We sell inspection equipment through dealers, mostly to small machine shops that now send parts out to be measured. We need a bridge coordinate measuring machine that stands beside the machine tools. We expect to sell 200 a year.

1. Measure by touch in a space 700 mm wide, 700 mm deep and 500 mm high, under motor power, at up to 300 mm/s in each axis.
2. Repeat a measured point within 3 µm.
3. Carry a 200 kg workpiece anywhere on the table, with M10 threads across the table for our fixture clamps. The table's top is to lie 650 to 850 mm above the floor, for loading by hoist or by hand.
4. Take our hand-indexed probe head: 48 mm diameter, 14 mm shank, M2 styli. Allow for 0.5 kg of probe in all.
5. Work at 15 to 30 °C, in dust and oil mist, with other machines running nearby. Many customers have no compressed air.
6. Run from a 240 V single-phase socket. If the power fails, the probe must not drop onto the work. The operator needs a hand control with a stop button.
7. Stay within 1.5 m wide, 1.6 m deep and 2.9 m high at every position of its axes.
8. Weigh no more than 900 kg, which is what our dealers' lifting gear takes.
9. A dealer's fitter must be able to take out the electronics with hand tools, without disturbing the table or the guides.

# The design

## What has to move, and what must not

Four load cases follow from the brief: 200 kg over a corner of the table, a bridge stopped from 300 mm/s, a vertical axis without power, and a 15 K range of temperature. The 3 µm target makes warmth and bending matter more than strength.

A moving table under a fixed bridge would carry the stone and the work. A 990 mm table with 700 mm of travel sweeps 1,690 mm, which is over the 1.6 m limit, and 196 kg of granite plus 200 kg of work would have to be accelerated. So the table stands still.

A portal with legs down to table height would fit, but its long legs add moving mass and rock at each start. I raise the guides instead. Two fixed side frames carry rails at 1,325 mm, and a low bridge runs on them. Bridge, carriage and ram come to about 58 kg (estimate). The rails also lie above the swarf. The frames take up the sides, so work is loaded from the front or from above.

Without compressed air, air bearings are out. All axes run on recirculating ball guides: size 20 for the bridge, size 15 for the carriage, and a 15 mm miniature rail on the ram.

## A table that doesn't bend or tip

The granite is 816 x 990 x 90 mm. Three balls in cones and vees carry it, so an uneven or warming base can't twist it. Three supports tip easily, though. With 200 kg over a rear corner, the load acts 424 mm outside the line between two balls: 1,962 N x 0.424 m = 832 N m. The stone's own weight resists with only 252 N m, enough for 61 kg. So two stacks of disc springs near the front balls draw the table down. Six single discs in each would pull with 1,150 N a stack and add 593 N m. The total of 845 N m would just hold, with 1.5% in hand, and disc springs vary by more than that. Each stack therefore has six nested pairs, which pull with 2,300 N: 2 x 593 + 252 = 1,438 N m, 1.7 times the load's moment.

Seventeen bonded M10 inserts take the clamps and the reference sphere's post, and two more underneath take the springs. The top lies at 755 mm.

## Iron below, aluminium above

Base and side frames are hollow iron castings with walls mostly 8 to 10 mm thick. At 200 a year, sand casting suits their size. It asks for draft (1.2°), and for pads and seats that stand proud for milling. Soles and rail seats are ground afterwards. The base stands on four rubber isolators on a welded frame of 60 x 60 x 5 tube.

The beam is an aluminium extrusion, 168 x 112 mm. Its tube has a second moment of 8.2 million mm⁴. The 19 kg of carriage and ram at mid-span bend it by 186 N x 1,070³ / (48 x 69,000 x 8.2 million) = 8 µm. This repeats, so it goes into the error map.

Warmth needs three answers:
- Over 10 K the beam outgrows the iron by about 0.14 mm. Its right end is pinned to the saddle; its left end stands on two flexures with 1.5 mm blades, which give without sticking.
- Steel rails on top would bow the aluminium, so a steel bar lies in the beam opposite each rail. The ram has one too.
- Sensors on frame, beam and ram, and a socket for one on the work, let the controller correct lengths.

## One drive for three axes

A ball screw would push its own wobble and warmth into the slide. A belt pulls only along the travel, and its stretch doesn't enter the reading, since each slide has its own tape scale with a 0.1 µm read head.

On a 16-tooth T5 pulley (radius 12.7 mm), a 0.2 N m motor alone pulls only 16 N. A 20:160 tooth belt stage comes first, so one motor turn moves the slide 10 mm:
- Speed: 300 mm/s is 1,800 rpm; the motor gives its 80 W at 3,800 rpm.
- Force: 2π x 0.2 / 0.01 x 0.9 = 113 N, and 226 N at peak.
- Bridge: 113 N / 58 kg = 1.9 m/s², less what friction and the motor's own inertia take.

The same motor, reduction, bearings and housing serve all axes. Each shaft runs in two 6000 bearings.

The bridge is driven at its right end only. With the carriage at the far left, 1 m/s² makes a yaw moment of 39 x 0.59 + 19 x 0.94 = 41 N m. Over blocks 224 mm apart that is 183 N on each right-hand block, small beside their 17.8 kN rating.

## A ram that holds without power

The ram is a 50 mm square aluminium tube. At full reach the stylus's tip hangs 729 mm below the middle of the lower block. The tube also bends between the two blocks, 285 mm apart, so under the 0.1 N touch its bending moves the tip by at most 0.1 x 729² x (729 + 285) / (3 x 69,000 x 307,000) = 0.85 µm.

With its probe it weighs about 60 N (estimate). A spring reel carries 55 N, so the motor hardly works at rest. A counterweight would double the moving mass. A spring-applied 2 N m brake on the drive shaft holds 2 / 0.0127 = 157 N at the belt, enough even if the reel's wire breaks. If the belt breaks, the reel leaves about 5 N unbalanced. Motor and brake stand on stainless spacers, which keep their warmth from the face plate.

## Covers, cables and controls

Hoods, carriage cover and rear caps are vacuum-formed ABS, 3 mm thick, since they are large and rounded. Flat covers and panels are laser-cut sheet, folded where needed. Bellows close the guides of the two level axes. The hand control is injection moulded. At 200 a year that tool is the hardest to justify, but the operator holds this part all day.

Cables rise through the right rear leg and pass through three chains to bridge, carriage and ram. A 24 V, 14.6 A supply feeds three motors at 4 A, the brake at 0.62 A and the sensors at 1.1 A, 13.7 A together, which leaves 0.9 A for the controller and the hand control. What these draw isn't worked out yet. The stop button opens two relays in series, which cut the amplifiers, brake the motors and drop the Z brake.

Guides, motors, belts, scales, chains, granite and the probe head are bought.

## Building and servicing it

The stand is welded and fitted with its electronics, then takes the base, side frames and table. The springs are tightened through the open front. Rails and the Y drive follow. Only the right rail has a datum edge; the left one is set parallel to it with a dial gauge. The bridge is built on a bench and lowered onto its blocks, then the carriage is fitted, then chains and covers. Error mapping comes last.

For service, four screws free each of the front and rear panels, which also have an earth lead to unscrew, and four more free the tray, two from each end. Once its leads are unplugged and its earth lead is unscrewed, the tray lifts and comes out forwards.

## Check against the brief

- **Range, 700 x 700 x 500 mm:** met, with 706 x 706 x 520 mm between the buffers. With a 20 mm stylus the ram goes 14 mm lower, to touch the table.
- **300 mm/s:** met by calculation. Settling time on belts is to be tested.
- **3 µm repeatability:** to be tested.
- **200 kg anywhere:** not met yet. With the load over a front corner, one ball carries 5,300 N and presses each flank of its vee with 3,750 N. On a 20 mm ball that is about 4,600 MPa, over the 4,200 MPa usual for hardened bearing steel, so the vee would dent. Balls of 30 mm, with seats and vees to suit, bring it to 3,500 MPa. If the load's centre stands over a rear corner, springs and stone resist with 1.7 times its moment. This case is to be tested before release. M10 threads and the 755 mm height: met.
- **Probe head, 0.5 kg:** met. The ram's foot takes the 14 mm shank, and 0.5 kg adds 4.9 N to a drive that pulls 113 N.
- **Dust, 15 to 30 °C, vibration:** covers, compensation and isolators are provided, but the ram's guide has no bellows and the stand's rear panel has open air slots. The guide needs a bellows and the slots need filters before release; neither is in the model yet. The effect is to be tested. No air is needed.
- **240 V, power failure, stop button:** met, once the controller and hand control are shown to stay within 0.9 A.
- **Size:** met, at 1.36 m wide, 1.44 m deep with the bridge at the rear, where its cable chain reaches past the caps, and 2.59 m high with the ram up.
- **Mass:** met, 771 kg.
- **Electronics out by hand tools:** met for the tray with supply, controller and amplifiers. Three small junction boards sit on frame, bridge and carriage, under bellows and covers.

These weak spots remain. The one Y scale is on the right, so yaw that drifts after mapping goes unseen; its share of the 3 µm must be worked out, and may call for a second scale. X and Y have no mechanical brakes: after a stop only their motors slow them, and rubber buffers catch the rest. Their run-on from 300 mm/s has to be calculated, to decide whether they need brakes. The Y drive's plate overhangs its frame, and the belt tilts the shaft by about 0.1°, which is within the 0.25° usually allowed for toothed belts. The cut edges of panels and covers need brushing as an extra step.

design.py (build123d, millimetres) builds the pieces and their assembly, and ends with product, the parts list, where each made piece names the folder of its shop programs. Its other words: bodies: what moves as one, the first standing still; joins: how the copies of a body hold; joints: a tree, each at 0 in the pose drawn; holds_by: the pair that keeps a setting, or hand, or load; stops: copies that meet at the end of a range; couples: gears, screws, belts and cables; cables: drawn only; order: each copy with the way it comes from, and how far; show: about six seconds of the product at work; slings: cloth or cord fast to two bodies; carries: the load of its use; yearly: how many are made in a year; spec: the ratings, loads, sizes and flows of such a product; drives: what moves each axis; tools: tool points with their payload. Part 1 of 5:

FILE: design.py
"""Shop-floor coordinate measuring machine, 700 x 700 x 500: a low bridge on raised ways, three belt-driven servo axes, an indexing probe head."""
import math
from collections import defaultdict
from contextlib import contextmanager
from functools import cache

from build123d import *


X, Y, Z = Vector(1, 0, 0), Vector(0, 1, 0), Vector(0, 0, 1)
CUT = Mode.SUBTRACT
STANDING = (Align.CENTER, Align.CENTER, Align.MIN)
SIDES = (1, -1)
CLEAR = {3: 3.4, 4: 4.5, 5: 5.5, 6: 6.6, 8: 9, 10: 11, 12: 13.5}  # clearance holes
SINK = {3: 6.5, 4: 8, 5: 10, 6: 11, 8: 18}  # counterbores
WASHER = {4: (4.3, 9, 0.8), 5: (5.3, 10, 1), 8: (8.4, 16, 1.6), 10: (10.5, 20, 2)}  # ISO 7089
CLINCH_NUT_HOLE, CLINCH_POST_HOLE = 5.4, 4.2  # for self-clinching nuts M4 and standoffs M3
PITCH = {2: 0.4, 3: 0.5, 4: 0.7, 5: 0.8, 6: 1, 8: 1.25, 10: 1.5, 12: 1.75}
LEAD_IN, DOWEL_GRIP, DOWEL_PLAY = 0.5, 0.02, 0.02
PIN_SLOT, SLOT_PLAY = 1, 0.05  # of two dowels in bridge and carriage, the second stands in a slot that points at the first
EDGE_BREAK = 0.2  # on the cut edges of panels and covers

# Axes
X_TRAVEL, Y_TRAVEL, Z_TRAVEL = 700, 700, 500
OVERRUN = 3  # from the end of the measuring range to the buffer
CARRIAGE_X, BRIDGE_Y, RAM_Y = -200, -234, -400
Y_AHEAD, Z_AHEAD = 30, 60  # travel left toward the front and upward
Z_TO_TABLE = 14  # below the measuring range, until the shortest stylus touches the table
X_RANGE = (-X_TRAVEL / 2 - OVERRUN - CARRIAGE_X, X_TRAVEL / 2 + OVERRUN - CARRIAGE_X)
Y_RANGE = (-Y_AHEAD - OVERRUN, Y_TRAVEL - Y_AHEAD + OVERRUN)
Z_RANGE = (Z_AHEAD - Z_TRAVEL - Z_TO_TABLE - OVERRUN, Z_AHEAD + OVERRUN)

# Stand
STAND_W, STAND_D = 1076, 926
TUBE, TUBE_WALL, TUBE_R = 60, 5, 10
STAND_LOW, STAND_TOP = 37, 561
POST_X, POST_L = 340, STAND_TOP - STAND_LOW - 2 * TUBE
CROSS_Y, SIDE_X = (STAND_D - TUBE) / 2, (STAND_W - TUBE) / 2
FOOT_Y, FOOT_H, THIN_NUT_H = 360, 28, 6
BUSH_D, BUSH_L, BUSH_FLANGE, BUSH_T = 20, 25, 32, 3
PANEL_T, PANEL_Z, PANEL_W, SEAM = 1.5, (62, 565), 724, 3
PANEL_SCREW_X, PANEL_SCREW_Z = 326, (105, 435)
ISOLATOR_D, ISOLATOR_H, ISOLATOR_THREAD = 75, 50, 12
TUBE_EARTH_Y, PANEL_EARTH, BASE_EARTH = 250, (280, 270), (360, 290)
BUNDLE_Y, BUNDLE_SCREWS, BUNDLE_CLAMP_H = 365, 56, 10  # where the cables leave the stand

# Electronics tray
TRAY_W, TRAY_T, TRAY_Y, TRAY_LIP, TRAY_BACK = 560, 2, (-455, 455), 20, 100
TRAY_Z = STAND_LOW + TUBE
TRAY_SCREW_X = 220
SUPPLY_AT, SUPPLY_SIZE, SUPPLY_HOLES = (-130, 250), (215, 115, 30), (150, 50)
INLET_AT, INLET_CUT, INLET_SCREWS = (-150, 55), (27.5, 47.5), 40
SOCKETS_AT = {"jog box": (80, 55), "computer": (130, 55), "workpiece": (180, 55)}  # the last takes a temperature sensor that is laid on the work
TRAY_EARTHS = [(-220, 385), (-220, 345), (220, 345)]  # for the inlet, the supply and the stand
BOARD_T, STANDOFF_H = 1.6, 10
CONTROLLER_AT, CONTROLLER_SIZE, CONTROLLER_HOLES = (120, 150), (180, 120), (85, 110, 3, 2)
AMPLIFIERS_AT, AMPLIFIER_SIZE, AMPLIFIER_HOLES = [(40, -40), (120, -40), (200, -40)], (60, 60), (50, 50, 2, 2)
JUNCTION_SIZE, JUNCTION_HOLES = (100, 44), (92, 36, 2, 2)
CONTROLLER_PORTS = {"supply": (-66, 48), "jog box": (-20, 50), "computer": (20, 50), "workpiece": (50, 50), "frame": (80, 28), "bridge": (80, 0), "carriage": (80, -28),
                    "y": (-62, -50), "x": (-22, -50), "z": (22, -50), "brake": (58, -50)}
AMPLIFIER_PORTS = {"command": (0, 21), "motor": (0, -21)}
JUNCTION_PORTS = {"trunk": (0, 13), "encoder": (-27, -14), "scale": (0, -14), "second scale": (27, -14),
                  "limit 1": (-36, 0), "limit 2": (-21, 0), "warmth": (21, 0), "probe": (36, 0)}

# Base; heights from its underside
BASE_Z, LEDGE_H, TABLE_H = 575, 80, 180
APRON_W, APRON_Y, BOW = 1092, (-560, 560), 15
RIM_W, RIM_Y = 856, (-534, 540)
SILL_W, SILL_Y = 1000, (-295, 530)
SHELF_W, SHELF_Y = 1240, (-305, 550)  # carries the side frames
LEDGE_DISH, LEDGE_LIP = 3, 10
CAST_WALL, CAST_DRAFT = 8, 1.2
FLOOR_H, PAD_RISE = 60, 3
LEG_PAD_X, LEG_PAD_L, LEG_PAD_R = 3, 256, 8  # under each leg of the side frames
BASE_RIBS_Y, BASE_RIBS_X, SHORT_RIBS_X = (-330, -125, 50, 235), (-200, 200), (-40, 40)
BOSS_UNDER, LEG_BOSS_D, ISOLATOR_BOSS_D = STAND_TOP + BUSH_T + ISOLATOR_H - BASE_Z, 40, 84
ISOLATORS = [(sx * POST_X, sy * CROSS_Y) for sx in SIDES for sy in SIDES]
SUPPORTS = [(-280, -375), (280, -375), (0, 375)]
HOLD_DOWNS = [(s * 235, -362) for s in SIDES]  # springs draw the table onto its front balls, so that it bears its load on the rear corners too
DISC_PAIRS, DISC_D, DISC_T, DISC_FREE, DISC_FITTED = 6, (10.2, 20), 1.1, 1.55, 1.3  # DIN 2093 A, nested in pairs; one turn of the screw gives 2300 N
TRUNK_HOLE_D = 50

# Table
GRANITE_W, GRANITE_D, GRANITE_T, GRANITE_GAP = 816, 990, 90, 2
TABLE_Z = BASE_Z + TABLE_H
INSERT_GRID, INSERT_ROW = 153, -391
INSERTS = [(INSERT_GRID * i, INSERT_ROW + INSERT_GRID * k) for k in range(6) for i in range(-2, 3) if (i + k) % 2 == 0] + [(s * 363, 173) for s in SIDES]
INSERT_D, INSERT_L, INSERT_SUNK, INSERT_KEYS = 19, 25, 0.3, (-8, -16)
BALL_D, SEAT_D, SEAT_H, SEAT_BORE, SEAT_ROOT_R, SEAT_MOUTH = 20, 36, 4, 16, 0.5, 17
BALL_Z = BASE_Z + FLOOR_H + PAD_RISE + SEAT_H + BALL_D / math.sqrt(2) - SEAT_MOUTH / 2
VEE_W, VEE_H, VEE_APEX = 40, 13, TABLE_Z - GRANITE_T - BALL_Z - BALL_D / math.sqrt(2)
GRINDING_RELIEF, VEE_FLOOR = 3, VEE_APEX - 0.3
SPHERE_AT, SPHERE_TURN, SPHERE_D, SPHERE_H = (INSERT_GRID, INSERT_ROW + INSERT_GRID), 148, 15, 100
SPHERE_POST_D, SPHERE_POST_H, POST_RECESS, ARM_H, ARM_D, ARM_REACH = 24, 44, (12, 2), 33, 8, 5
ARM_SPIGOT, ARM_SPIGOT_L, ARM_FLAT, ARM_FLAT_L = 6, 18, 0.8, 8

# Side frames; x outward from the inner face, z from the rail's seat
FRAME_X, SEAT_Z, FRAME_TOP, FRAME_W = 502, 1325, 83, 176
FRAME_Y, END_WALL = (-517, 655), 10
FOOT_Z = BASE_Z + LEDGE_H + PAD_RISE - SEAT_Z
WAY_ROWS = [(-525, -38, 105, 18), (-397, -90, 110, 18), (-255, -138, 115, 17), (0, -168, 118, 15), (200, -169, 120, 15), (440, -153, 128, 14), (665, -102, 146, 9)]  # y, underside, its width, flare
LEG_T, LEG_R, LEG_BLEND, LEG_FLANGE = 110, 10, 8, 26
LEGS = [[(-293, FOOT_Z - 10), (-287, -353), (-228, -105), (-2, -105), (-31, -407), (-40, FOOT_Z - 10)],
        [(285, FOOT_Z - 10), (249, -369), (188, -105), (424, -105), (490, -352), (540, FOOT_Z - 10)]]  # two arcs each
LEG_MIDDLES, LEG_BOLT_X, LEG_BOLT_SPAN, LEG_DOWEL = (-167, 411), 56, 190, 62
LEG_BOLTS = [(LEG_BOLT_X, y + s * LEG_BOLT_SPAN / 2) for y in LEG_MIDDLES for s in SIDES]
LEG_DOWELS = [(LEG_BOLT_X, y + s * LEG_DOWEL) for y, s in zip(LEG_MIDDLES, (-1, 1))]
LEG_OPENING, DOWEL_SUNK, PILOT_D = (60, 80), 15, 6.8
DOWEL_SEAT, DOWEL_SLOT = (10.1, 16), 2  # in the base: a hole for the front dowel, and for the rear one a slot that is so much longer
WAY_WINDOWS, WINDOW_Z = [(-290, -40), (140, 255), (305, 520)], (-80, -30)  # behind the way cover
WAY_RIBS, LAND_Y = (-310, 50), (-480, 639)
RECESS_Y, RECESS_Z = 585, (-82, -22)  # takes the drive plate
DRIVE_SEAT_DEPTH, DRIVE_SEAT_RIM, DRIVE_SEAT_R = 3, 2, 9  # the plate's seat, milled into the floor of that recess
REAR_WINDOW, DECK_HOLE = ((72, 142), (-PAD_RISE, 36)), (129, 400, 30)
COVER_T, COVER_MARGIN, COVER_SLANT = 1.5, 17, 60
COVER_SCREWS = [(-327, -81), (0, -89), (100, -89), (291, -127), (565, -85)]
SHELF_SCREWS, CHAIN_SHELF_Y, CHAIN_SHELF_W = [(269, -29), (560, -29)], (225, 770), 68
SHELF_END_X, SHELF_END_H = (-62, -8), 40
COVER_HOLE = (334, -46, 40)  # lets the cables out to the chain
GROMMET_FLANGE = 4
CAP_L, CAP_SEAM, CAP_Z, CAP_DRAFT, CAP_POSTS = 158, 0.5, (-104, FRAME_TOP), 3, [(FRAME_W / 2 + s * 45, 56) for s in SIDES]
CAP_SIDE_HOLE = (32, 115, 6)  # height, from the rim, and size
CAP_POST_D = 10
SHELL, FORMING_SKIRT = 3, 10  # wall of the plastic covers, and what is trimmed off their rims

# Ball guides: rail width, height, waist, hole pitch, screw, its hole, counterbore and its depth; block height, gap, width, length, steel length, hole pitches, thread depth
GUIDE_20 = dict(w=20, h=17.5, waist=14.6, pitch=60, screw=5, hole=6, head=9.5, sink=8.5, top=30, gap=4.6, wide=44, long=77.5, steel=50.5, bx=36, by=32, deep=6)
GUIDE_15 = dict(w=15, h=15, waist=11, pitch=60, screw=4, hole=4.5, head=7.5, sink=5.3, top=28, gap=4.3, wide=34, long=61.4, steel=39.4, bx=26, by=26, deep=5)
GUIDE_MINI = dict(w=15, h=10, waist=12.6, pitch=40, screw=3, hole=3.5, head=6, sink=4.5, top=16, gap=4, wide=32, long=58.8, steel=43.4, bx=25, by=25, deep=4)
Y_RAIL_X, Y_RAIL_Y, Y_RAIL_L, Y_BLOCKS = 36, 86, 1030, 112
X_RAIL_Y, X_RAIL_L, X_BLOCKS = 72, 910, 58
Z_RAIL_Z, Z_RAIL_L, Z_BLOCKS = 500, 870, (-80, 205)
SHOULDER_H, SHOULDER_W = 3, 6  # datum edge of a rail
RIDE = GUIDE_15["top"]  # underside of saddle and carriage above their rails' seats

# Drive unit, the same on all axes; z along the shaft from the plate's face, x toward the motor
MOTOR_D, MOTOR_L, ENCODER_L, MOTOR_SHAFT, MOTOR_SHAFT_L, MOTOR_PILOT, MOTOR_PCD = 57, 78, 16, 8, 25, 22, 40
MOTOR_TORQUE, MOTOR_PEAK, EFFICIENCY = 0.2, 0.4, 0.9
FINE = dict(pitch=2, wide=10, back=0.376, land=0.254, tooth=(0.35, 0.62, 0.7), groove=(1.0, 1.4, 0.8))  # GT2 belt
COARSE = dict(pitch=5, wide=16, back=0.58, land=0.42, tooth=(0.888, 1.325, 1.2), groove=(1.9, 3.4, 1.95))  # T5 belt
BELT_W, MOTOR_TEETH, WHEEL_TEETH, PULLEY_TEETH, REDUCTION_TEETH = COARSE["wide"], 20, 160, 16, 195
MOTOR_R, WHEEL_R, PULLEY_R = (n * p["pitch"] / math.tau for n, p in ((MOTOR_TEETH, FINE), (WHEEL_TEETH, FINE), (PULLEY_TEETH, COARSE)))
LEAD = PULLEY_TEETH * COARSE["pitch"] * MOTOR_TEETH / WHEEL_TEETH  # travel for one turn of the motor
CENTRES = 100
for _ in range(20):  # the distance at which the endless belt is taut
    BELT_SLANT = math.asin((WHEEL_R - MOTOR_R) / CENTRES)
    CENTRES = (REDUCTION_TEETH * FINE["pitch"] - math.pi * (WHEEL_R + MOTOR_R) - 2 * BELT_SLANT * (WHEEL_R - MOTOR_R)) / 2 / math.cos(BELT_SLANT)
PLATE_T, TENSION_SLOT = 8, 3
HOUSING_D, HOUSING_L, HOUSING_PCD, SPIGOT_D, SPIGOT_L = 46, 26, 37, 30, 3
SHAFT_D, COLLAR_D, COLLAR_L, SHAFT_END, FLAT, SPACER_L = 10, 14, 1.5, 55, 0.5, 9
REDUCTION_Z, BELT_Z, WHEEL_FACE, WHEEL_HUB = -18, 44, 12, 8
SHAFT_TAIL, Z_SHAFT_TAIL, KEY_Z, KEY_L = -32, -68, -57, 12
SHAFT_H = RIDE - COARSE["back"] - PULLEY_R  # the belt's upper run lies against the slide
TRACK_W, PULLEY_FLANGE, PULLEY_RIM, IDLER_GAP = BELT_W + 2, 28, 1.5, 7
ROLLER_R, ROLLER_FLANGE, ROLLER_W = 15, 34, TRACK_W + 2  # a T5 belt's back runs on 30 mm at the least
BEARING_6000, BEARING_625, ROLLER_PLAY = (10, 15.1, 26, 8), (5, 8.5, 16, 5), 0.03
CLAMP_L, CLAMP_W, CLAMP_T, CLAMP_TEETH, CLAMP_HOLES, CLAMP_CAP_T = 47, 36, 8, 9, (34, 26), 3
CHANNEL_W, CHANNEL_H = BELT_W + 0.6, COARSE["back"] + COARSE["land"] - 0.2  # the clamp nips the belt's back by 0.2
GAP_W, GAP_FLANK, GAP_R = 2.6, 20, 1  # at the channel's floor; 0.05 tight on a T5 tooth
GAP_DEPTH = CHANNEL_H + (GAP_W / 2 - GAP_R / math.cos(math.radians(GAP_FLANK))) / math.tan(math.radians(GAP_FLANK))  # to the centre of its round root
ANGLE_FOOT, ANGLE_H, ANGLE_T, STOP_L, IDLER_BRACKET_L, FOOT_HOLE_Y = 30, 45, 8, 44, 40, 19
STOP_H, STOP_PITCH, STOP_HOLES, IDLER_HOLES = 36.5, 22, 28, 22
BUFFER_D, RAM_BUFFER_D, BUFFER_L, BUFFER_STUD = 20, 15, 15, 10
SWITCH_L, SWITCH_OUT = 24, 6  # the switch stands back behind a fully squeezed buffer
MAGNET_D, MAGNET_T, GLUE_PLAY = 6, 3, 0.1
GUARD_T, GUARD_GAP = 2, 0.5
HEAD_L, HEAD_W, HEAD_GAP, HEAD_HOLES, HEAD_SIDE_HOLE, TAPE_W, TAPE_T = 44, 14, 0.8, 30, 16, 8, 0.5
HEAD_H = RIDE - TAPE_T - HEAD_GAP
Y_PLATE_X, Y_SHAFT_Y, Y_BELT_C, Y_MOTOR_ANGLE = 44, 751, 1230, 51.75
Y_BELT_X, Y_IDLER_Y = Y_PLATE_X + BELT_Z, Y_SHAFT_Y - Y_BELT_C
Y_PLATE_HOLES = [(y, z) for y in (600, 638) for z in (-68, -36)]
Y_CLAMP_Y, Y_SCALE_X, Y_SCALE_L = -45, 15, 760
Y_JUNCTION_AT, Y_WARMTH_AT = (134, 520), (130, 445)

# Bridge; origin under the middle of the beam
SADDLE_X, SADDLE_L, SADDLE_TOP, SADDLE_POCKET = (6, 108), 308, 97, ((66, 105), 150, 45)
BRIDGE_Z = SEAT_Z + SADDLE_TOP
BEAM_L, BEAM_D, BEAM_H, BEAM_WALL, BEAM_DECK, BEAM_WEB = 1130, 168, 112, 6, 10, 4
BAR_W, BAR_T, BAR_Y = 20, 10, 66
BAR_SCREWS_X = [s * x for s in SIDES for x in (64, 192, 320)]
BEAM_BOLT_X, BEAM_BOLT_SEAT, BEAM_PIN_X, BEAM_PIN_Y, BEAM_PIN_HOLE = (520, 550), 28, 538, 35, 8.05
FLEXURE_H, FLEXURE_FLANGE, FLEXURE_BLADE, FLEXURE_R = 56, 10, 1.5, 3  # two carry the beam's left end, and give 0.5 N a micrometre as it grows
FLEXURE_W, FLEXURE_Y, FLEXURE_SCREW_Y, FLEXURE_NOTCH = 50, (38, 78), 46, (66, 87)
END_PLATE_T, END_PLATE_SCREWS = 3, (-60, 68)
X_SHAFT_X, X_BELT_C = 600, 1140
X_BELT_Y, X_IDLER_X = BEAM_D / 2 - BELT_Z, X_SHAFT_X - X_BELT_C
X_PLATE_HOLES = [(x, z) for x in (515, 545) for z in (28, 68)]
X_SCALE_Y, X_SCALE_L, X_WARMTH_AT = -45, 760, (300, 70)
FRONT_Y, FRONT_STEP, FRONT_Z, FRONT_L, FRONT_SCREWS = -100, 8, (2, 125, 152), 1104, [(s * 540, z) for s in SIDES for z in (30, 85)]
DUCT_T, DUCT_Z, DUCT_Y, DUCT_L, DUCT_SCREW_X = 2, 5, 202, 990, (-450, -150, 150, 450)
DUCT_HOLE, DUCT_SLOT, X_JUNCTION_AT = (468, 107), (44, 24), (330, 165)
BACK_L, BACK_LINE = 1090, [(86, 220), (120, 236), (176, 228), (DUCT_Y + COVER_T / 2, 165), (DUCT_Y + COVER_T / 2, 3)]
SLOPE = [(-91, 156), (84, 214)]  # top of the X bellows
PLEAT_T, X_PLEATS, Y_PLEATS = 0.6, (40, 14), (26, 20)  # folds, and their height
Y_BELLOWS_X, Y_BELLOWS_Z = (4, 158), 81
HOOD_SIDE = [(-168, -40), (-160, 70, 150), (-128, 151, 45), (120, 249, 120), (206, 233, 40), (223, -40)]  # y, z, radius
HOOD_INNER, HOOD_OUTER, HOOD_LEAN, HOOD_DRAFT, HOOD_EDGES = 507, 668, 6, 3, (12, 22)
HOOD_Z, HOOD_NOTCH, HOOD_LAP, HOOD_NOTCH_Y, HOOD_NOTCH_Z, HOOD_NOTCH_R = 1, 554, 538, (-104, -112, 86), 125, 15
HOOD_SCREWS, HOOD_SCREW_Z, HOOD_BRACKET_T, HOOD_BRACKET_X, HOOD_BRACKET_HOLES = (-100, 100), 24, 2, 590, (-100, 100)

# Cable chains
CHAIN_W, CHAIN_H, CHAIN_R, CHAIN_LINK, CHAIN_WALL, CHAIN_HOLES = 40, 25, 75, 30, 3, 16
Y_CHAIN_X, Y_CHAIN_ENDS, Y_CHAIN_BEND = 468, (385, -95), 440
X_CHAIN_Y, X_CHAIN_END, X_CHAIN_BEND = 139, 0, -306
Z_CHAIN_Y, Z_CHAIN_END, Z_CHAIN_BEND = -5, 265, 905

# Carriage; origin on the ram's axis, at the height of the X blocks' tops
CARRIAGE_Z = BRIDGE_Z + BEAM_H + RIDE
BEAM_Y = BRIDGE_Y - RAM_Y  # the beam's middle, from the ram
CARRIAGE_W, CARRIAGE_T, CARRIAGE_Y, TONGUE_W = 180, 15, (76, 258), 36
FACE_T, FACE_Z, FACE_TAPER = 14, (-125, 243), (60, -70)
GUSSET_T, GUSSET_Y, GUSSET_H, GUSSET_BOLTS, GUSSET_FRONT = 10, 242, 85, (130, 200), (30, 72)
GUSSET_DOWELS, GUSSET_DOWEL_Z, PIN_D, PIN_L, PIN_SUNK = (100, 228), 51, 5, 20, 10
Z_SHAFT_AT, MOTOR_PLATE_Z = (64, 148), -45
MOTOR_PLATE, MOTOR_PLATE_POSTS = ((57, 132), 90), [(x, s * y) for x, y in ((122, 34), (67, 36)) for s in SIDES]
BRAKE_PLATE_HALF, BRAKE_PLATE_POSTS = [(-54, 44, 10), (12, 70, 10), (52, 70, 6)], [(x, s * y) for x, y in ((-44, 38), (24, 62)) for s in SIDES]
BRAKE_PLATE, WHEEL_GUARD = ([(x, s * y, r) for s in SIDES for x, y, r in half[::s]] for half in (BRAKE_PLATE_HALF, BRAKE_PLATE_HALF + [(135, 46, 8)]))
WHEEL_GUARD_SCREWS, FACE_LOBE = [(-47, 0), (42, 52), (42, -52)], (122, 46, 62)
PULLEY_GUARD, PULLEY_GUARD_EARS, EAR_T = ((-37, 27), 97, 59), [(12, s * 54) for s in SIDES], 4
BRAKE_D, BRAKE_L, BRAKE_PCD = 76, 37, 66
REEL_X, REEL_D, REEL_T, REEL_DRUM, WIRE_Y = -68, 82, 30, 72, 32
REEL_PULL, REEL_ROPE = 55, 1000  # 810 of the rope is out with the ram down
Z_HEAD_Z, Z_SCALE_Y, Z_SCALE_L = 40, 17, 560
SWITCH_BLOCK, SWITCH_BLOCK_X, SWITCH_X, SWITCH_Y, SWITCH_SCREWS = (32, 17, 12), 25.5, 6.5, 9, (18, 27)
FACE_CABLE_HOLES, BASE_CABLE_HOLE = [(68, 60), (72, 226)], (-62, 128)
Z_JUNCTION_Y, Z_BRACKET_Z, Z_BRACKET_SCREWS = 160, 240, 24
NOSE_ROWS = [(-73, 95.5, -88, 213, 16), (-10, 99.5, -110, 274, 34), (55, 103.5, -128, 309, 54), (130, 108, -142, 330, 62), (275, 115.5, -162, 344, 66)]  # y, half width, bottom, top, radius
NOSE_Y, NOSE_BOW, NOSE_EDGE = -60, 480, 7
COVER_REAR, CHEEK_W, CHEEK_Z, CHEEK_R, CHEEK_FRONT, CHEEK_DRAFT, CHEEK_EDGE = 247, 392, (-62, 300), 88, 0, 8, 44
CHEEK_FRONT_Z, CHEEK_FRONT_R, CHEEK_BLEND = (-14, 222), 66, 12
COVER_CUT = [(61, 22), (COVER_REAR, 83)]  # lower edge over the bellows
TOP_SLOT = [(-47, COVER_REAR + 30), (-42, -30, 11), (44, -30, 11), (49, COVER_REAR + 30)]
LOW_SLOT = [(-70, COVER_REAR), (-66, 18, 8), (-31, 18, 8), (-30, -30, 8), (44, -30, 8), (45, 18, 8), (66, 18, 8), (70, COVER_REAR)]
CHEEK_SCREWS, CROWN_HOLES = [(106, 52), (165, 68), (222, 190)], [(s * 52, 10) for s in SIDES]
REAR_T, REAR_FLANGE, REAR_FLANGE_Z, REAR_BOLTS = 3, 15, (94, 204), (60, 78)
REAR_ARM = [(232, REAR_FLANGE_Z[0]), (226, REAR_FLANGE_Z[0]), (180, 62, 10), (94, 38, 6), (94, 64, 6), (192, 110, 20), (212, REAR_FLANGE_Z[1], 6), (232, REAR_FLANGE_Z[1])]  # along the flange
ROOF_W, ROOF_FRONT, ROOF_REAR_Z = 108, (60, 305), 336  # closes the cover's top behind the ram

# Ram; origin under its foot
RAM_Z, RAM_W, RAM_L, RAM_CHAMFER, RAM_WALLS, RAM_FLANGE = 1322, 50, 1036, 4, (5, 4.5, 7), 7
RAM_SHOULDER = (5, 2)  # datum edge of the rail
RAM_BAR, RAM_BAR_SCREW_Z, Z_WARMTH_Z = (30, 6), 813, 380  # with the rail, this steel has its centroid on the tube's
RAM_PLUG, RAM_CAP_PLUG, RAM_PLAY = 32, 16, 0.15
RAM_SCREWS, RAM_SCREW_Z, RAM_CAP_SCREW, SHANK_SCREW_Z = (-8.5, 5.5), 31, 8, 14
RAM_STOP, RAM_STOP_SCREWS, NIPPLE_L = (76, 28, 18), 28, 8
LEAD_SLOT = (9, 16)  # way for the probe's lead
FACE_Y = RAM_W / 2 + GUIDE_MINI["top"]
Z_BELT_Y = FACE_Y - BELT_Z
RAM_RISE = CARRIAGE_Z - RAM_Z
RAM_STOPS = (FACE_Z[0] - BUFFER_L - Z_RANGE[1] + RAM_RISE - RAM_STOP[2] / 2, FACE_Z[1] + BUFFER_L - Z_RANGE[0] + RAM_RISE + RAM_STOP[2] / 2)
Z_BELT_X = RAM_W / 2 + CLAMP_T - COARSE["back"]
WRAP_R = ROLLER_R + COARSE["back"]
ROLLER_X, ROLLER_Z = Z_BELT_X + WRAP_R, PULLEY_R + WRAP_R
WRAP_L = (PULLEY_R + WRAP_R) * math.pi / 2 + Z_SHAFT_AT[0] - ROLLER_X
Z_CLAMP_TEETH = (70, 126)  # from the pulley to the middle of each clamp
Z_CLAMPS = [Z_SHAFT_AT[1] + RAM_RISE + s * (ROLLER_Z + n * COARSE["pitch"] - WRAP_L) for s, n in zip((-1, 1), Z_CLAMP_TEETH)]

# Probe head; z from the ram's foot
PROBE_D, SHANK_D, SHANK_L, COLLAR_Z, BODY_Z, TILT_AT = 48, 14, 24, -22, -66, (0, -7, -48)
KNUCKLE_R, KNUCKLE_W, MODULE_D, MODULE_Z, TIP_Z, INDEX_STEP = 16, 14, 13.2, (-78, -91), -112, 15
STEM_GROOVES, MODULE_GROOVES = (-21, -24, -27.5), (-2, -7.5)

# Jog box
JOG_AT, JOG_W, JOG_L, JOG_R, JOG_SPLIT, JOG_H, JOG_WALL = (392, -372), 92, 260, 26, 42, 68, 2.5
JOG_GRIP = [(-84, -3), (-62, 22, 6), (20, 16, 40), (62, 8, 6), (72, -3)]
JOG_INSIDE_R, JOG_ROOT_R = 1.5, 1  # where two walls meet, and at the foot of a boss
JOG_SCREWS = [(sx * 27, sy * 104) for sx in SIDES for sy in SIDES]
JOG_FEET, JOG_FOOT = [(sx * 28, sy * 92) for sx in SIDES for sy in SIDES], (10, 3)
STOP_BUTTON_Y, STICK_Y, KEYS_AT = -98, -8, [(-18, 52), (0, 62), (18, 52), (24, -66)]
DISH, DISH_DEPTH, DISH_SLOPE = (90, 64), 7, 45  # round the joystick
STICK_HOLE = 30.2


def slope(degrees):
    return math.tan(math.radians(degrees))


def about(size, middle=0):
    return middle - size / 2, middle + size / 2


def row(pitch, count):
    return [pitch * (k - (count - 1) / 2) for k in range(count)]


def grid(dx, dy, nx=2, ny=2, at=(0, 0)):
    return [(at[0] + x, at[1] + y) for x in row(dx, nx) for y in row(dy, ny)]


def ring(d, count, start=0, at=(0, 0)):
    return [(at[0] + d / 2 * math.cos(a), at[1] + d / 2 * math.sin(a)) for a in (math.radians(start + 360 * k / count) for k in range(count))]


def level(points, z):
    return [(x, y, z) for x, y in points]


def rail_holes(guide, length):
    return row(guide["pitch"], int((length - 14) // guide["pitch"]) + 1)


def block(x, y, z, mode=Mode.ADD):
    """A box between these limits."""
    with Locations(tuple(sum(span) / 2 for span in (x, y, z))):
        Box(*(abs(b - a) for a, b in (x, y, z)), mode=mode)


def pegs(points, way, d, length, mode=Mode.ADD):
    """A cylinder that starts at each point."""
    with Locations(*(Plane(p, z_dir=way) for p in points)):
        Cylinder(d / 2, length, align=STANDING, mode=mode)


def holes(points, way, d, depth, sink_d=0, sink=0):
    """A hole from each point, counterbored if a size is given."""
    pegs(points, way, d, depth, CUT)
    if sink_d:
        pegs(points, way, sink_d, sink, CUT)


def outline(points, plane=Plane.XY, inset=0):
    """A sketch through corners (u, v), or (u, v, radius) where they are rounded."""
    with BuildSketch() as sketch:
        with BuildLine():
            Polyline(*(p[:2] for p in points), close=True)
        make_face()
        for p in points:
            if len(p) > 2:
                fillet(sketch.vertices().sort_by_distance((*p[:2], 0))[0], p[2])
        if inset:
            offset(amount=-inset, kind=Kind.INTERSECTION)
    face = sketch.face()
    return plane * (face if face.normal_at().Z > 0 else -face)


def prism(points, plane, length, mode=Mode.ADD, inset=0):
    extrude(outline(points, plane, inset), length, dir=plane.z_dir, mode=mode)


def turned(points, mode=Mode.ADD):
    """A half section (radius, z), turned about z."""
    revolve(outline(points, Plane.XZ), Axis.Z, mode=mode)


def folded(points, t, plane, length):
    """Sheet along a middle line, each bend with an inside radius of one thickness."""
    with BuildSketch() as sketch:
        with BuildLine():
            FilletPolyline(*points, radius=1.5 * t)
        trace(line_width=t)
    extrude(plane * sketch.sketch, length, dir=plane.z_dir)


def brushed(sheet, edge):
    """Sheet with its cut edges broken on both faces; holes for screws and clinched parts stay square."""
    if not edge:
        return sheet
    normals = defaultdict(list)
    with BuildPart() as part:
        add(sheet)
        for face in part.faces():
            for e in face.edges():
                normals[e].append(face.normal_at(e @ 0.5))
        chamfer([e for e, n in normals.items() if n[0].dot(n[-1]) < 0.5 and e.length > (20 if e.is_closed else 3.5)], edge)
    return part.part


def magnet_pockets(points, way):
    holes(points, way, MAGNET_D + GLUE_PLAY, MAGNET_T)


def slots(points, plane, length, d, depth, turn=0):
    """Slots cut from a plane into the piece; length between their centres."""
    with BuildSketch() as sketch:
        with Locations(*points):
            SlotCenterToCenter(length, d, rotation=turn)
    extrude(plane * sketch.sketch, depth, dir=-plane.z_dir, mode=CUT)


def across(y):
    """The plane at y with x and z as its axes; it looks toward the front."""
    return Plane.XZ.offset(-y)


# ---------------------------------------------------------------- stand
def tube(length, mitred=True):
    with BuildPart() as part:
        with BuildSketch(Plane.YZ):
            RectangleRounded(TUBE, TUBE, TUBE_R)
            RectangleRounded(TUBE - 2 * TUBE_WALL, TUBE - 2 * TUBE_WALL, TUBE_R - TUBE_WALL, mode=CUT)
        extrude(amount=length / 2, both=True)
        if mitred:
            for s in SIDES:
                split(bisect_by=Plane((s * (length - TUBE) / 2, 0, 0), z_dir=(s, 1, 0)), keep=Keep.BOTTOM)
    return part.part


def make_cross_tube():
    with BuildPart() as part:
        add(tube(STAND_W))
        holes([(s * POST_X, 0, TUBE / 2) for s in SIDES], -Z, BUSH_D + 0.5, TUBE_WALL)
        holes([(s * TRAY_SCREW_X, 0, TUBE / 2) for s in SIDES], -Z, 5, TUBE_WALL)
    return part.part


def make_side_tube():
    with BuildPart() as part:
        add(tube(STAND_D))
        holes([(s * FOOT_Y, 0, -TUBE / 2) for s in SIDES], Z, BUSH_D + 0.5, TUBE_WALL)
        holes([(x, TUBE / 2, 0) for x in (*about(2 * TUBE_EARTH_Y), *about(BUNDLE_SCREWS, BUNDLE_Y))], -Y, 4, TUBE_WALL)
    return part.part


def make_post():
    with BuildPart() as part:
        add(tube(POST_L, mitred=False))
        holes([(z - (STAND_LOW + STAND_TOP) / 2, -TUBE / 2, POST_X - PANEL_SCREW_X) for z in PANEL_SCREW_Z], Y, 5, TUBE)
    return part.part


def make_weld_bush():
    with BuildPart() as part:
        turned([(6, BUSH_T), (BUSH_FLANGE / 2 - LEAD_IN, BUSH_T), (BUSH_FLANGE / 2, BUSH_T - LEAD_IN), (BUSH_FLANGE / 2, 0), (BUSH_D / 2, 0),
                (BUSH_D / 2, 1 - BUSH_L), (BUSH_D / 2 - 1, -BUSH_L), (6, -BUSH_L)])
    return part.part


def make_side_panel(edge=EDGE_BREAK):
    y, reach = (STAND_D + PANEL_T) / 2, (STAND_W - PANEL_W) / 2 - SEAM
    with BuildPart() as part:
        folded([(-reach, -y), (2 * PANEL_T, -y), (2 * PANEL_T, y), (-reach, y)], PANEL_T, Plane.XY, PANEL_Z[1] - PANEL_Z[0])
    return brushed(part.part, edge)


def panel():
    with BuildPart() as part:
        block(about(PANEL_W), (0, PANEL_Z[1] - PANEL_Z[0]), (0, PANEL_T))
        fillet(part.edges().filter_by(Axis.Z), 2)
        holes([(s * PANEL_SCREW_X, z - PANEL_Z[0], 0) for s in SIDES for z in PANEL_SCREW_Z], Z, 6, PANEL_T)
        holes([(*PANEL_EARTH, 0)], Z, 4, PANEL_T)  # for the earth stud, whose head lies flush under the coat
    return part.part


def make_front_panel(edge=EDGE_BREAK):
    return brushed(panel(), edge)


def make_rear_panel(edge=EDGE_BREAK):
    with BuildPart() as part:
        add(panel())
        with BuildSketch():
            with Locations((0, TRAY_Z + INLET_AT[1] - PANEL_Z[0])):
                RectangleRounded(420, 64, 6)
            with Locations(*grid(130, 16, 4, 5, (0, 400)), *grid(130, 16, 4, 3, (0, 180))):
                SlotOverall(110, 6)
        extrude(amount=PANEL_T, mode=CUT)
    return brushed(part.part, edge)


def make_tray():
    t = TRAY_T
    with BuildPart() as part:
        folded([(-TRAY_W / 2, TRAY_LIP), (-TRAY_W / 2, t / 2), (TRAY_W / 2, t / 2), (TRAY_W / 2, TRAY_LIP)], t, across(TRAY_Y[1] - 10), TRAY_Y[1] - 10 - TRAY_Y[0])
        folded([(TRAY_Y[1] - 20, t / 2), (TRAY_Y[1] - t / 2, t / 2), (TRAY_Y[1] - t / 2, TRAY_BACK)], t, Plane.YZ.offset(20 - TRAY_W / 2), TRAY_W - 40)
        holes(level(grid(2 * TRAY_SCREW_X, 2 * CROSS_Y), 0), Z, 6, t)
        holes(level(grid(*SUPPLY_HOLES, at=SUPPLY_AT), 0), Z, CLEAR[4], t)
        holes(level(grid(*CONTROLLER_HOLES, CONTROLLER_AT) + [p for at in AMPLIFIERS_AT for p in grid(*AMPLIFIER_HOLES, at)], 0), Z, CLINCH_POST_HOLE, t)
        holes(level(TRAY_EARTHS, 0), Z, 4, t)
        block(about(INLET_CUT[0], INLET_AT[0]), about(10, TRAY_Y[1]), about(INLET_CUT[1], INLET_AT[1]), CUT)
        holes([(INLET_AT[0] + x, TRAY_Y[1], INLET_AT[1]) for x in about(INLET_SCREWS)], -Y, CLEAR[3], t)
        holes([(x, TRAY_Y[1], z) for x, z in SOCKETS_AT.values()], -Y, 16.4, t)
    return part.part


def board(size, pattern):
    with BuildPart() as part:
        with BuildSketch():
            RectangleRounded(*size, 2)
            with Locations(*grid(*pattern)):
                Circle(1.6, mode=CUT)
        extrude(amount=BOARD_T)
    return part.part


def make_controller_board():
    return board(CONTROLLER_SIZE, CONTROLLER_HOLES)


def make_amplifier_board():
    return board(AMPLIFIER_SIZE, AMPLIFIER_HOLES)


def make_junction_board():
    return board(JUNCTION_SIZE, JUNCTION_HOLES)


# ---------------------------------------------------------------- base and table
def bowed(width, y, z, r, inset=0):
    """A plan with a bowed front and round corners."""
    x, front, rear = width / 2 - inset, y[0] + inset, y[1] - inset
    with BuildSketch(Plane.XY.offset(z)) as sketch:
        with BuildLine():
            ThreePointArc((-x, front), (0, front - BOW), (x, front))
            Polyline((x, front), (x, rear), (-x, rear), (-x, front))
        make_face()
        fillet(sketch.vertices(), r)
    return sketch.sketch


def plan(x, y, z, r):
    return outline([(x[0], y[0], r), (x[1], y[0], r), (x[1], y[1], r), (x[0], y[1], r)], Plane.XY.offset(z))


def on_both_sides(points):
    return [(s * (FRAME_X + x), y) for s in SIDES for x, y in points]


TRUNK_AT = (FRAME_X + LEG_BOLT_X, LEG_MIDDLES[1])


@cache
def base_body(stock=0):
    """The base's outside, as the pattern has it; stock lies on the pads that are milled."""
    with BuildPart() as part:
        extrude(bowed(APRON_W, APRON_Y, 0, 14), LEDGE_H, taper=CAST_DRAFT)
        fillet(part.edges().group_by(Axis.Z)[-1], 5)
        with BuildPart() as shelf:
            extrude(plan(about(SHELF_W), SHELF_Y, 0, 12), LEDGE_H, taper=CAST_DRAFT)
            fillet(shelf.edges().group_by(Axis.Z)[-1], 3)
        for s in SIDES:  # a shallow dish for small things on each side of the rim
            x = sorted((s * (RIM_W / 2 + LEDGE_LIP), s * (APRON_W / 2 - LEDGE_LIP)))
            extrude(plan(x, (APRON_Y[0] + LEDGE_LIP, SHELF_Y[0] - LEDGE_LIP), LEDGE_H, 10), -LEDGE_DISH, taper=30, mode=CUT)
            for y in LEG_MIDDLES:
                extrude(plan(sorted((s * (FRAME_X + LEG_PAD_X), s * (FRAME_X + LEG_T))), about(LEG_PAD_L, y), LEDGE_H, LEG_PAD_R), PAD_RISE + stock, taper=CAST_DRAFT)
        with BuildPart() as upper:
            extrude(bowed(RIM_W + 4, (RIM_Y[0] - 2, RIM_Y[1] + 2), LEDGE_H - 5, 12), TABLE_H - LEDGE_H + 5, taper=CAST_DRAFT)
            fillet(upper.edges().group_by(Axis.Z)[-1], 4)
        with BuildPart() as sills:
            extrude(plan(about(SILL_W), SILL_Y, LEDGE_H - 5, 8), TABLE_H - LEDGE_H + 5, taper=CAST_DRAFT)
            fillet(sills.edges().group_by(Axis.Z)[-1], 3)
        grown = 2 * (GRANITE_GAP + GRANITE_T * slope(CAST_DRAFT))
        extrude(plan(about(GRANITE_W + grown), about(GRANITE_D + grown), TABLE_H, 6), FLOOR_H - TABLE_H, taper=CAST_DRAFT, mode=CUT)
        fillet(part.faces().sort_by(Axis.Z)[-1].inner_wires()[0].edges(), 1)
        with Locations(*level(SUPPORTS + ISOLATORS, FLOOR_H)):
            Cone(24, 24 - (PAD_RISE + stock) * slope(15), PAD_RISE + stock, align=STANDING)
    return part.part


@cache
def base_room(stock=0):
    """The hollow under the base, less its ribs and bosses."""
    w = CAST_WALL + 2
    well = (GRANITE_W / 2 + GRANITE_GAP + w, GRANITE_D / 2 + GRANITE_GAP + w)
    with BuildPart() as part:
        extrude(bowed(APRON_W, APRON_Y, -2, 10, w), LEDGE_H - CAST_WALL)
        extrude(plan(about(SHELF_W - 2 * w), (SHELF_Y[0] + w, SHELF_Y[1] - w), -2, 10), LEDGE_H - CAST_WALL)
        extrude(plan(about(SILL_W - 2 * w), (SILL_Y[0] + w, SILL_Y[1] - w), 0, 6), TABLE_H - CAST_WALL)
        extrude(bowed(GRANITE_W - 20, (RIM_Y[0] + CAST_WALL, RIM_Y[1] - CAST_WALL), 0, 6), TABLE_H - CAST_WALL)
        block(about(2 * well[0]), about(2 * well[1]), (FLOOR_H - CAST_WALL, TABLE_H), CUT)
        for y in BASE_RIBS_Y:
            block(about(SHELF_W), about(CAST_WALL - 1, y), (0, TABLE_H), CUT)
        for x in BASE_RIBS_X:
            block(about(CAST_WALL - 1, x), about(2 * SHELF_W), (0, TABLE_H), CUT)
        for x in SHORT_RIBS_X:  # beside the rear support
            block(about(CAST_WALL - 1, x), (BASE_RIBS_Y[-1], SHELF_W), (0, TABLE_H), CUT)
        pegs(level(ISOLATORS, BOSS_UNDER - stock), Z, ISOLATOR_BOSS_D, FLOOR_H, CUT)
        pegs(level(HOLD_DOWNS, BOSS_UNDER - stock), Z, SEAT_D, FLOOR_H, CUT)
        pegs(level(SUPPORTS, BOSS_UNDER + 6), Z, SEAT_D, FLOOR_H, CUT)
        pegs(level(on_both_sides(LEG_BOLTS), FLOOR_H - stock), Z, LEG_BOSS_D, FLOOR_H, CUT)
        slots(on_both_sides([(x, y + s * 12) for (x, y), s in zip(LEG_DOWELS, (-1, 1))]), Plane.XY.offset(LEDGE_H), 24, LEG_BOSS_D - 16, LEDGE_H - FLOOR_H, 90)
    return part.part


def make_base():
    with BuildPart() as part:
        add(base_body())
        add(base_room(), mode=CUT)
        chamfer(part.faces().sort_by(Axis.Z)[0].outer_wire().edges(), LEAD_IN)  # ground off with the flash
        holes(level(ISOLATORS + on_both_sides(LEG_BOLTS), 0), Z, CLEAR[12], LEDGE_H + PAD_RISE)
        holes(level(on_both_sides(LEG_DOWELS), 0), Z, PILOT_D, LEDGE_H + PAD_RISE)
        holes(level(on_both_sides(LEG_DOWELS[:1]), LEDGE_H + PAD_RISE), -Z, *DOWEL_SEAT)
        slots(on_both_sides(LEG_DOWELS[1:]), Plane.XY.offset(LEDGE_H + PAD_RISE), DOWEL_SLOT, *DOWEL_SEAT, 90)
        holes(level(SUPPORTS, 0), Z, SEAT_BORE, LEDGE_H)
        holes(level(HOLD_DOWNS, 0), Z, CLEAR[10], LEDGE_H)
        holes([(*BASE_EARTH, FLOOR_H)], -Z, 4, CAST_WALL)
        holes([(*TRUNK_AT, 0)], Z, TRUNK_HOLE_D, LEDGE_H + PAD_RISE)
    return part.part


def make_granite():
    with BuildPart() as part:
        block(about(GRANITE_W), about(GRANITE_D), (-GRANITE_T, 0))
        fillet(part.edges().filter_by(Axis.Z), 5)
        chamfer(part.edges().group_by(Axis.Z)[-1], 1)
        holes(level(INSERTS, 0), -Z, INSERT_D + 0.2, INSERT_L + INSERT_SUNK)
        holes(level(HOLD_DOWNS, -GRANITE_T), Z, INSERT_D + 0.2, INSERT_L + INSERT_SUNK)
    return part.part


def make_table_insert():
    r = INSERT_D / 2
    with BuildPart() as part:
        turned([(5, 0), (r - LEAD_IN, 0), (r, -LEAD_IN), (r, 1 - INSERT_L), (r - 1, -INSERT_L), (5, -INSERT_L)])
        for z in INSERT_KEYS:  # keys for the adhesive
            turned([(r - 1, z), (r, z), (r, z - 2), (r - 1, z - 2)], CUT)
    return part.part


def make_ball_seat():
    """Its spigot is potted in the base with epoxy."""
    r, s = SEAT_D / 2, SEAT_BORE / 2 - SEAT_ROOT_R
    with BuildPart() as part:
        turned([(0, -10), (s - LEAD_IN, -10), (s, LEAD_IN - 10), (s, 0, SEAT_ROOT_R), (r, 0), (r, SEAT_H - LEAD_IN), (r - LEAD_IN, SEAT_H), (SEAT_MOUTH / 2, SEAT_H), (0, SEAT_H - SEAT_MOUTH / 2)])
        holes([(0, 0, -10)], Z, GRINDING_RELIEF + 1, 10 + SEAT_H)
    return part.part


def make_vee_block():
    depth = VEE_H - VEE_APEX
    with BuildPart() as part:
        block(about(VEE_W), about(VEE_W), (0, VEE_H))
        prism([(-depth, VEE_H), (0, VEE_APEX), (depth, VEE_H)], Plane.YZ.offset(-VEE_W / 2), VEE_W, CUT)
        slots([(0, VEE_FLOOR + (GRINDING_RELIEF + VEE_H) / 2)], Plane.YZ.offset(VEE_W / 2), VEE_H, GRINDING_RELIEF, VEE_W, 90)
    return part.part


def make_sphere_post():
    r = SPHERE_POST_D / 2
    with BuildPart() as part:
        turned([(0, -14), (4, -14), (5, -13), (5, -3), (4, -3), (4, 0), (r - LEAD_IN, 0), (r, LEAD_IN), (r, SPHERE_POST_H - 2), (r - 2, SPHERE_POST_H), (0, SPHERE_POST_H)])
        holes([(0, 0, SPHERE_POST_H)], -Z, 6, SPHERE_POST_H - ARM_H + ARM_SPIGOT, *POST_RECESS)  # for the screw that clamps the arm
        holes([(r, 0, ARM_H)], -X, ARM_SPIGOT, ARM_SPIGOT_L + 2)
    return part.part


def make_sphere_arm():
    """The clamp screw bears on its flat, and so sets the sphere upright."""
    r, s = ARM_D / 2, ARM_SPIGOT / 2 - 0.02
    with BuildPart() as part:
        turned([(0, -ARM_SPIGOT_L), (s - LEAD_IN, -ARM_SPIGOT_L), (s, LEAD_IN - ARM_SPIGOT_L), (s, 0), (r, 0), (r, 11), (r - 1.5, 12.5), (0, 12.5)])
        block((ARM_SPIGOT / 2 - ARM_FLAT, r), about(ARM_D), about(ARM_FLAT_L, -SPHERE_POST_D / 2), CUT)
        holes([(-r, 0, ARM_REACH)], X, 3, ARM_D)
    return part.part


def make_reference_sphere():
    top = SPHERE_H - ARM_H
    with BuildPart() as part:
        turned([(0, -2), (1.5, -2), (1.5, ARM_D / 2), (2.5, ARM_D / 2), (2.5, 12), (1.5, top), (0, top)])
        with Locations((0, 0, top)):
            Sphere(SPHERE_D / 2)
    return part.part


# ---------------------------------------------------------------- side frames
def way_section(y, low, flat, flare, inset):
    """A section of the frame's top: flat beneath, flaring out toward the rim."""
    a, b = Vector(flat, low + flat * slope(CAST_DRAFT)), Vector(FRAME_W, FRAME_TOP - 4)
    out = Vector((b - a).Y, -(b - a).X).normalized()
    with BuildSketch() as sketch:
        with BuildLine():
            Line((-20, low - 20 * slope(CAST_DRAFT) + inset), a + Vector(-0.6 * inset, inset))
            ThreePointArc(a + Vector(-0.6 * inset, inset), (a + b) / 2 + out * (flare - inset), b - Vector(inset, 0))
            Polyline(b - Vector(inset, 0), (FRAME_W - inset, FRAME_TOP + 20), (-20, FRAME_TOP + 20), (-20, low - 20 * slope(CAST_DRAFT) + inset))
        make_face()
    return across(y) * sketch.face()


def leg_side(points, x, inset=0):
    a, b, c, d, e, f = [(y + inset * s, z) for (y, z), s in zip(points, (1, 1, 1, -1, -1, -1))]
    with BuildSketch(Plane.YZ.offset(x)) as sketch:
        with BuildLine():
            ThreePointArc(a, b, c)
            Line(c, d)
            ThreePointArc(d, e, f)
            Line(f, a)
        make_face()
    return sketch.sketch


@cache
def frame_body(stock=0):
    """The right side frame's outside; stock lies on the soles."""
    lean, blends = slope(CAST_DRAFT), []
    with BuildPart() as part:
        loft([way_section(*section, 0) for section in WAY_ROWS])
        for points in LEGS:
            with BuildPart() as leg:
                loft([leg_side(points, -10, -10 * lean), leg_side(points, LEG_T, LEG_T * lean)], ruled=True)
                fillet(leg.edges().group_by(Axis.X)[-1].filter_by(lambda e: e.length > 400), LEG_R)
            blends += [edge.center() for edge in part.edges(Select.NEW) if edge.center().X > 0]
        split(bisect_by=Plane.YZ)
        fillet([part.edges().sort_by_distance(middle)[0] for middle in blends], LEG_BLEND)
        for at, out in (((0, 0, FRAME_TOP), (lean, 0, 1)), ((0, FRAME_Y[0], 0), (lean, -1, 0)), ((0, FRAME_Y[1], 0), (lean, 1, 0))):
            split(bisect_by=Plane(at, z_dir=out), keep=Keep.BOTTOM)
        split(bisect_by=Plane.XY.offset(FOOT_Z - stock))
    return part.part


TROUGH_Y = (FRAME_Y[0] + END_WALL + 2, FRAME_Y[1] - END_WALL)
Y_STOPS = (BRIDGE_Y - SADDLE_L / 2 + Y_RANGE[0] - BUFFER_L, BRIDGE_Y + SADDLE_L / 2 + Y_RANGE[1] + BUFFER_L)
IDLER_FACE = IDLER_GAP + BEARING_625[3]  # from the belt's middle to its idler's bracket
SHOULDER_X, SHOULDER_Y = Y_RAIL_X + GUIDE_20["w"] / 2, about(Y_RAIL_L - 40, Y_RAIL_Y)
IDLER_PAD = about(ANGLE_FOOT + 2, Y_BELT_X + IDLER_FACE + ANGLE_FOOT / 2), about(IDLER_BRACKET_L - 8, Y_IDLER_Y)
TROUGH_BOSSES = grid(JUNCTION_HOLES[1], JUNCTION_HOLES[0], at=Y_JUNCTION_AT) + [Y_WARMTH_AT]

@cache
def frame_room(driven, stock=0):
    """Trough, box and hollow legs of the right side frame; stock lies on the seats that are milled."""
    w = CAST_WALL
    with BuildPart() as part:
        loft([way_section(*section, w + 1) for section in WAY_ROWS])
        block((-2, FRAME_W), TROUGH_Y, (FOOT_Z, FRAME_TOP + 2), Mode.INTERSECT)
        block((-10, FRAME_W), FRAME_Y, (-PAD_RISE - w - 2, -PAD_RISE), CUT)  # deck
        block((-10, w), FRAME_Y, (FOOT_Z, -PAD_RISE), CUT)  # inner wall
        block((-10, FRAME_W), (FRAME_Y[0], FRAME_Y[0] + 60), (FOOT_Z, -PAD_RISE), CUT)  # nose
        block((-10, SHOULDER_X + SHOULDER_W + 8), LAND_Y, (-PAD_RISE, stock), CUT)  # land for rail, scale and stops
        if driven:  # only the master rail has a datum edge; the other is set parallel to it with a dial gauge
            block((SHOULDER_X, SHOULDER_X + SHOULDER_W), SHOULDER_Y, (0, SHOULDER_H), CUT)
        block(*IDLER_PAD, (-PAD_RISE, stock), CUT)
        pegs(level(TROUGH_BOSSES, -PAD_RISE), Z, 14, PAD_RISE + stock, CUT)
        for y in WAY_RIBS:
            block((0, FRAME_W), about(w - 1, y), (FOOT_Z, -PAD_RISE), CUT)
        block((0, Y_PLATE_X + 14), (RECESS_Y - w, FRAME_Y[1]), (FOOT_Z, -PAD_RISE), CUT)
        for points, y in zip(LEGS, LEG_MIDDLES):
            with BuildPart():
                extrude(leg_side(points, w + 0.5, w + 2), LEG_T - 2 * w - 1, dir=X)
                split(bisect_by=Plane.XY.offset(FOOT_Z + LEG_FLANGE))
            block(about(LEG_OPENING[0], LEG_BOLT_X), about(LEG_OPENING[1], y), (FOOT_Z - 8, FOOT_Z + LEG_FLANGE + 2))
        for y in WAY_WINDOWS + [(WAY_RIBS[0] - 100, WAY_RIBS[0] - 40)]:
            extrude(outline([(u, v, 8) for u, v in ((y[0], max(WINDOW_Z[0], underside(y[0]) + 32)), (y[1], max(WINDOW_Z[0], underside(y[1]) + 32)), (y[1], WINDOW_Z[1] + 10), (y[0], WINDOW_Z[1] + 10))],
                            Plane.YZ.offset(-2)), 2 * w)
        block((-2, Y_PLATE_X - DRIVE_SEAT_DEPTH * driven), (RECESS_Y, FRAME_Y[1] + 2), RECESS_Z)
        block(REAR_WINDOW[0], (TROUGH_Y[1] - 2, FRAME_Y[1] + 2), REAR_WINDOW[1])
        pegs([(*DECK_HOLE[:2], 0)], -Z, DECK_HOLE[2], 20)
    return part.part


def underside(y):
    """Height of the lower edge of the frame's top, on its inner face."""
    (y0, z0, *_), (y1, z1, *_) = next((a, b) for a, b in zip(WAY_ROWS, WAY_ROWS[1:]) if y <= b[0])
    return z0 + (z1 - z0) * (y - y0) / (y1 - y0)


Y_STOP_HOLES = [(Y_RAIL_X + x, y + s * FOOT_HOLE_Y) for y, s in zip(Y_STOPS, (-1, 1)) for x in about(STOP_HOLES)]
Y_IDLER_HOLES = [(Y_BELT_X + IDLER_FACE + FOOT_HOLE_Y, y) for y in about(IDLER_HOLES, Y_IDLER_Y)]
DRIVE_SEAT_Y, DRIVE_SEAT_Z = (RECESS_Y + DRIVE_SEAT_RIM, FRAME_Y[1] + 2 * DRIVE_SEAT_R), (RECESS_Z[0] + DRIVE_SEAT_RIM, RECESS_Z[1] - DRIVE_SEAT_RIM)
DRIVE_SEAT = [(y, z, DRIVE_SEAT_R) for y, s in zip(DRIVE_SEAT_Y, SIDES) for z in DRIVE_SEAT_Z[::s]]  # it runs out at the rear


@cache
def side_frame(driven):
    with BuildPart() as part:
        add(frame_body())
        add(frame_room(driven), mode=CUT)
        holes([(Y_RAIL_X, Y_RAIL_Y + y, 0) for y in rail_holes(GUIDE_20, Y_RAIL_L)], -Z, 5, 14)
        holes(level(LEG_BOLTS, FOOT_Z), Z, 12, LEG_FLANGE)
        holes(level(LEG_DOWELS, FOOT_Z), Z, 10 - DOWEL_GRIP, DOWEL_SUNK)
        holes([(0, y, z) for y, z in COVER_SCREWS + SHELF_SCREWS * driven], X, 4, CAST_WALL + 1)
        holes([(x, FRAME_Y[1], z) for x, z in CAP_POSTS], -Y, CAP_POST_D, END_WALL)
        if driven:
            holes(level(Y_STOP_HOLES + Y_IDLER_HOLES, 0), -Z, 5, 16)
            holes(level(TROUGH_BOSSES[:-1], 0), -Z, 3, 14)
            holes([(*Y_WARMTH_AT, 0)], -Z, 4, 14)
            prism(DRIVE_SEAT, Plane.YZ.offset(Y_PLATE_X - DRIVE_SEAT_DEPTH), DRIVE_SEAT_DEPTH, CUT)
            holes([(Y_PLATE_X, y, z) for y, z in Y_PLATE_HOLES], X, 5, 14)
    return part.part


def make_right_frame():
    return side_frame(True)


def make_left_frame():
    with BuildPart() as part:
        add(side_frame(False))
        mirror(about=Plane.YZ, mode=Mode.REPLACE)
    return part.part


@cache
def way_cover(driven):
    t, m = COVER_T, COVER_MARGIN
    nose, low = FRAME_Y[0] - 1.5 * t, WAY_ROWS[0][1] + m - 3
    edge = [(y, z + m) for y, z, *_ in WAY_ROWS[1:-1]]
    with BuildPart() as part:
        folded([(-t / 2, FRAME_Y[1] + COVER_SLANT), (-t / 2, nose), (FRAME_W, nose + FRAME_W * slope(CAST_DRAFT))], t, Plane.XY.offset(-200), 200 + FRAME_TOP)
        with BuildSketch(Plane.YZ):
            with BuildLine():
                Spline((FRAME_Y[0] + 6, low), *edge, (FRAME_Y[1] + COVER_SLANT - 5, WAY_ROWS[-1][1] + m + 10))
                Polyline((FRAME_Y[1] + COVER_SLANT - 5, WAY_ROWS[-1][1] + m + 10), (FRAME_Y[1] - 5, FRAME_TOP), (nose - 5, FRAME_TOP), (nose - 5, low), (FRAME_Y[0] + 6, low))
            make_face()
        extrude(amount=FRAME_W, both=True, mode=Mode.INTERSECT)
        with BuildSketch(across(FRAME_Y[0] + 20)):
            with BuildLine():
                ThreePointArc((92, low), (141, 18), (FRAME_W - m - 3, FRAME_TOP))
                Polyline((FRAME_W - m - 3, FRAME_TOP), (FRAME_W + 5, FRAME_TOP), (FRAME_W + 5, low), (92, low))
            make_face()
        extrude(amount=40, mode=CUT)
        holes([(0, y, z) for y, z in COVER_SCREWS + SHELF_SCREWS * driven], -X, 5, t)
        if driven:
            holes([(0, *COVER_HOLE[:2])], -X, COVER_HOLE[2] + 2 * GROMMET_FLANGE + 2, t)
    return part.part


def make_right_way_cover(edge=EDGE_BREAK):
    return brushed(way_cover(True), edge)


def make_left_way_cover(edge=EDGE_BREAK):
    with BuildPart() as part:
        add(brushed(way_cover(False), edge))
        mirror(about=Plane.YZ, mode=Mode.REPLACE)
    return part.part


CHAIN_SHELF_Z = BRIDGE_Z + DUCT_Z - DUCT_T - 2 * CHAIN_R - CHAIN_H - SEAT_Z


def make_chain_shelf(edge=EDGE_BREAK):
    t, x, z, front = TRAY_T, -COVER_T - TRAY_T / 2, CHAIN_SHELF_Z - TRAY_T / 2, CHAIN_SHELF_Y[0]
    with BuildPart() as part:
        folded([(-CHAIN_SHELF_W, z + 13), (-CHAIN_SHELF_W, z), (x, z), (x, SHELF_SCREWS[0][1] + 12)], t, across(CHAIN_SHELF_Y[1]), CHAIN_SHELF_Y[1] - front - 3 * t)
        folded([(front + 20, z), (front + t / 2, z), (front + t / 2, z + SHELF_END_H)], t, Plane.YZ.offset(SHELF_END_X[0]), SHELF_END_X[1] - SHELF_END_X[0])
        holes([(-COVER_T, y, z) for y, z in SHELF_SCREWS], -X, 5, t)
        holes([(-COVER_T, *COVER_HOLE[:2])], -X, COVER_HOLE[2], t)
        holes([(Y_CHAIN_X - FRAME_X + x, Y_CHAIN_ENDS[0], CHAIN_SHELF_Z) for x in about(CHAIN_HOLES)], -Z, CLINCH_NUT_HOLE, t)
    return brushed(part.part, edge)


def cap_body(inset, start):
    """The rear cap's outside, or its room; it rises along z from its rim."""
    x, (low, high), grown = FRAME_W / 2 - CAP_SEAM, CAP_Z, -start * slope(CAP_DRAFT)
    with BuildPart() as part:
        extrude(outline([(-x, low, 34), (x, low, 34), (x, high, 20), (-x, high, 20)], Plane.XY.offset(start), inset - grown), CAP_L - inset - start, taper=CAP_DRAFT)
        fillet(part.edges().group_by(Axis.Z)[-1], 10 - inset)
    return part.part
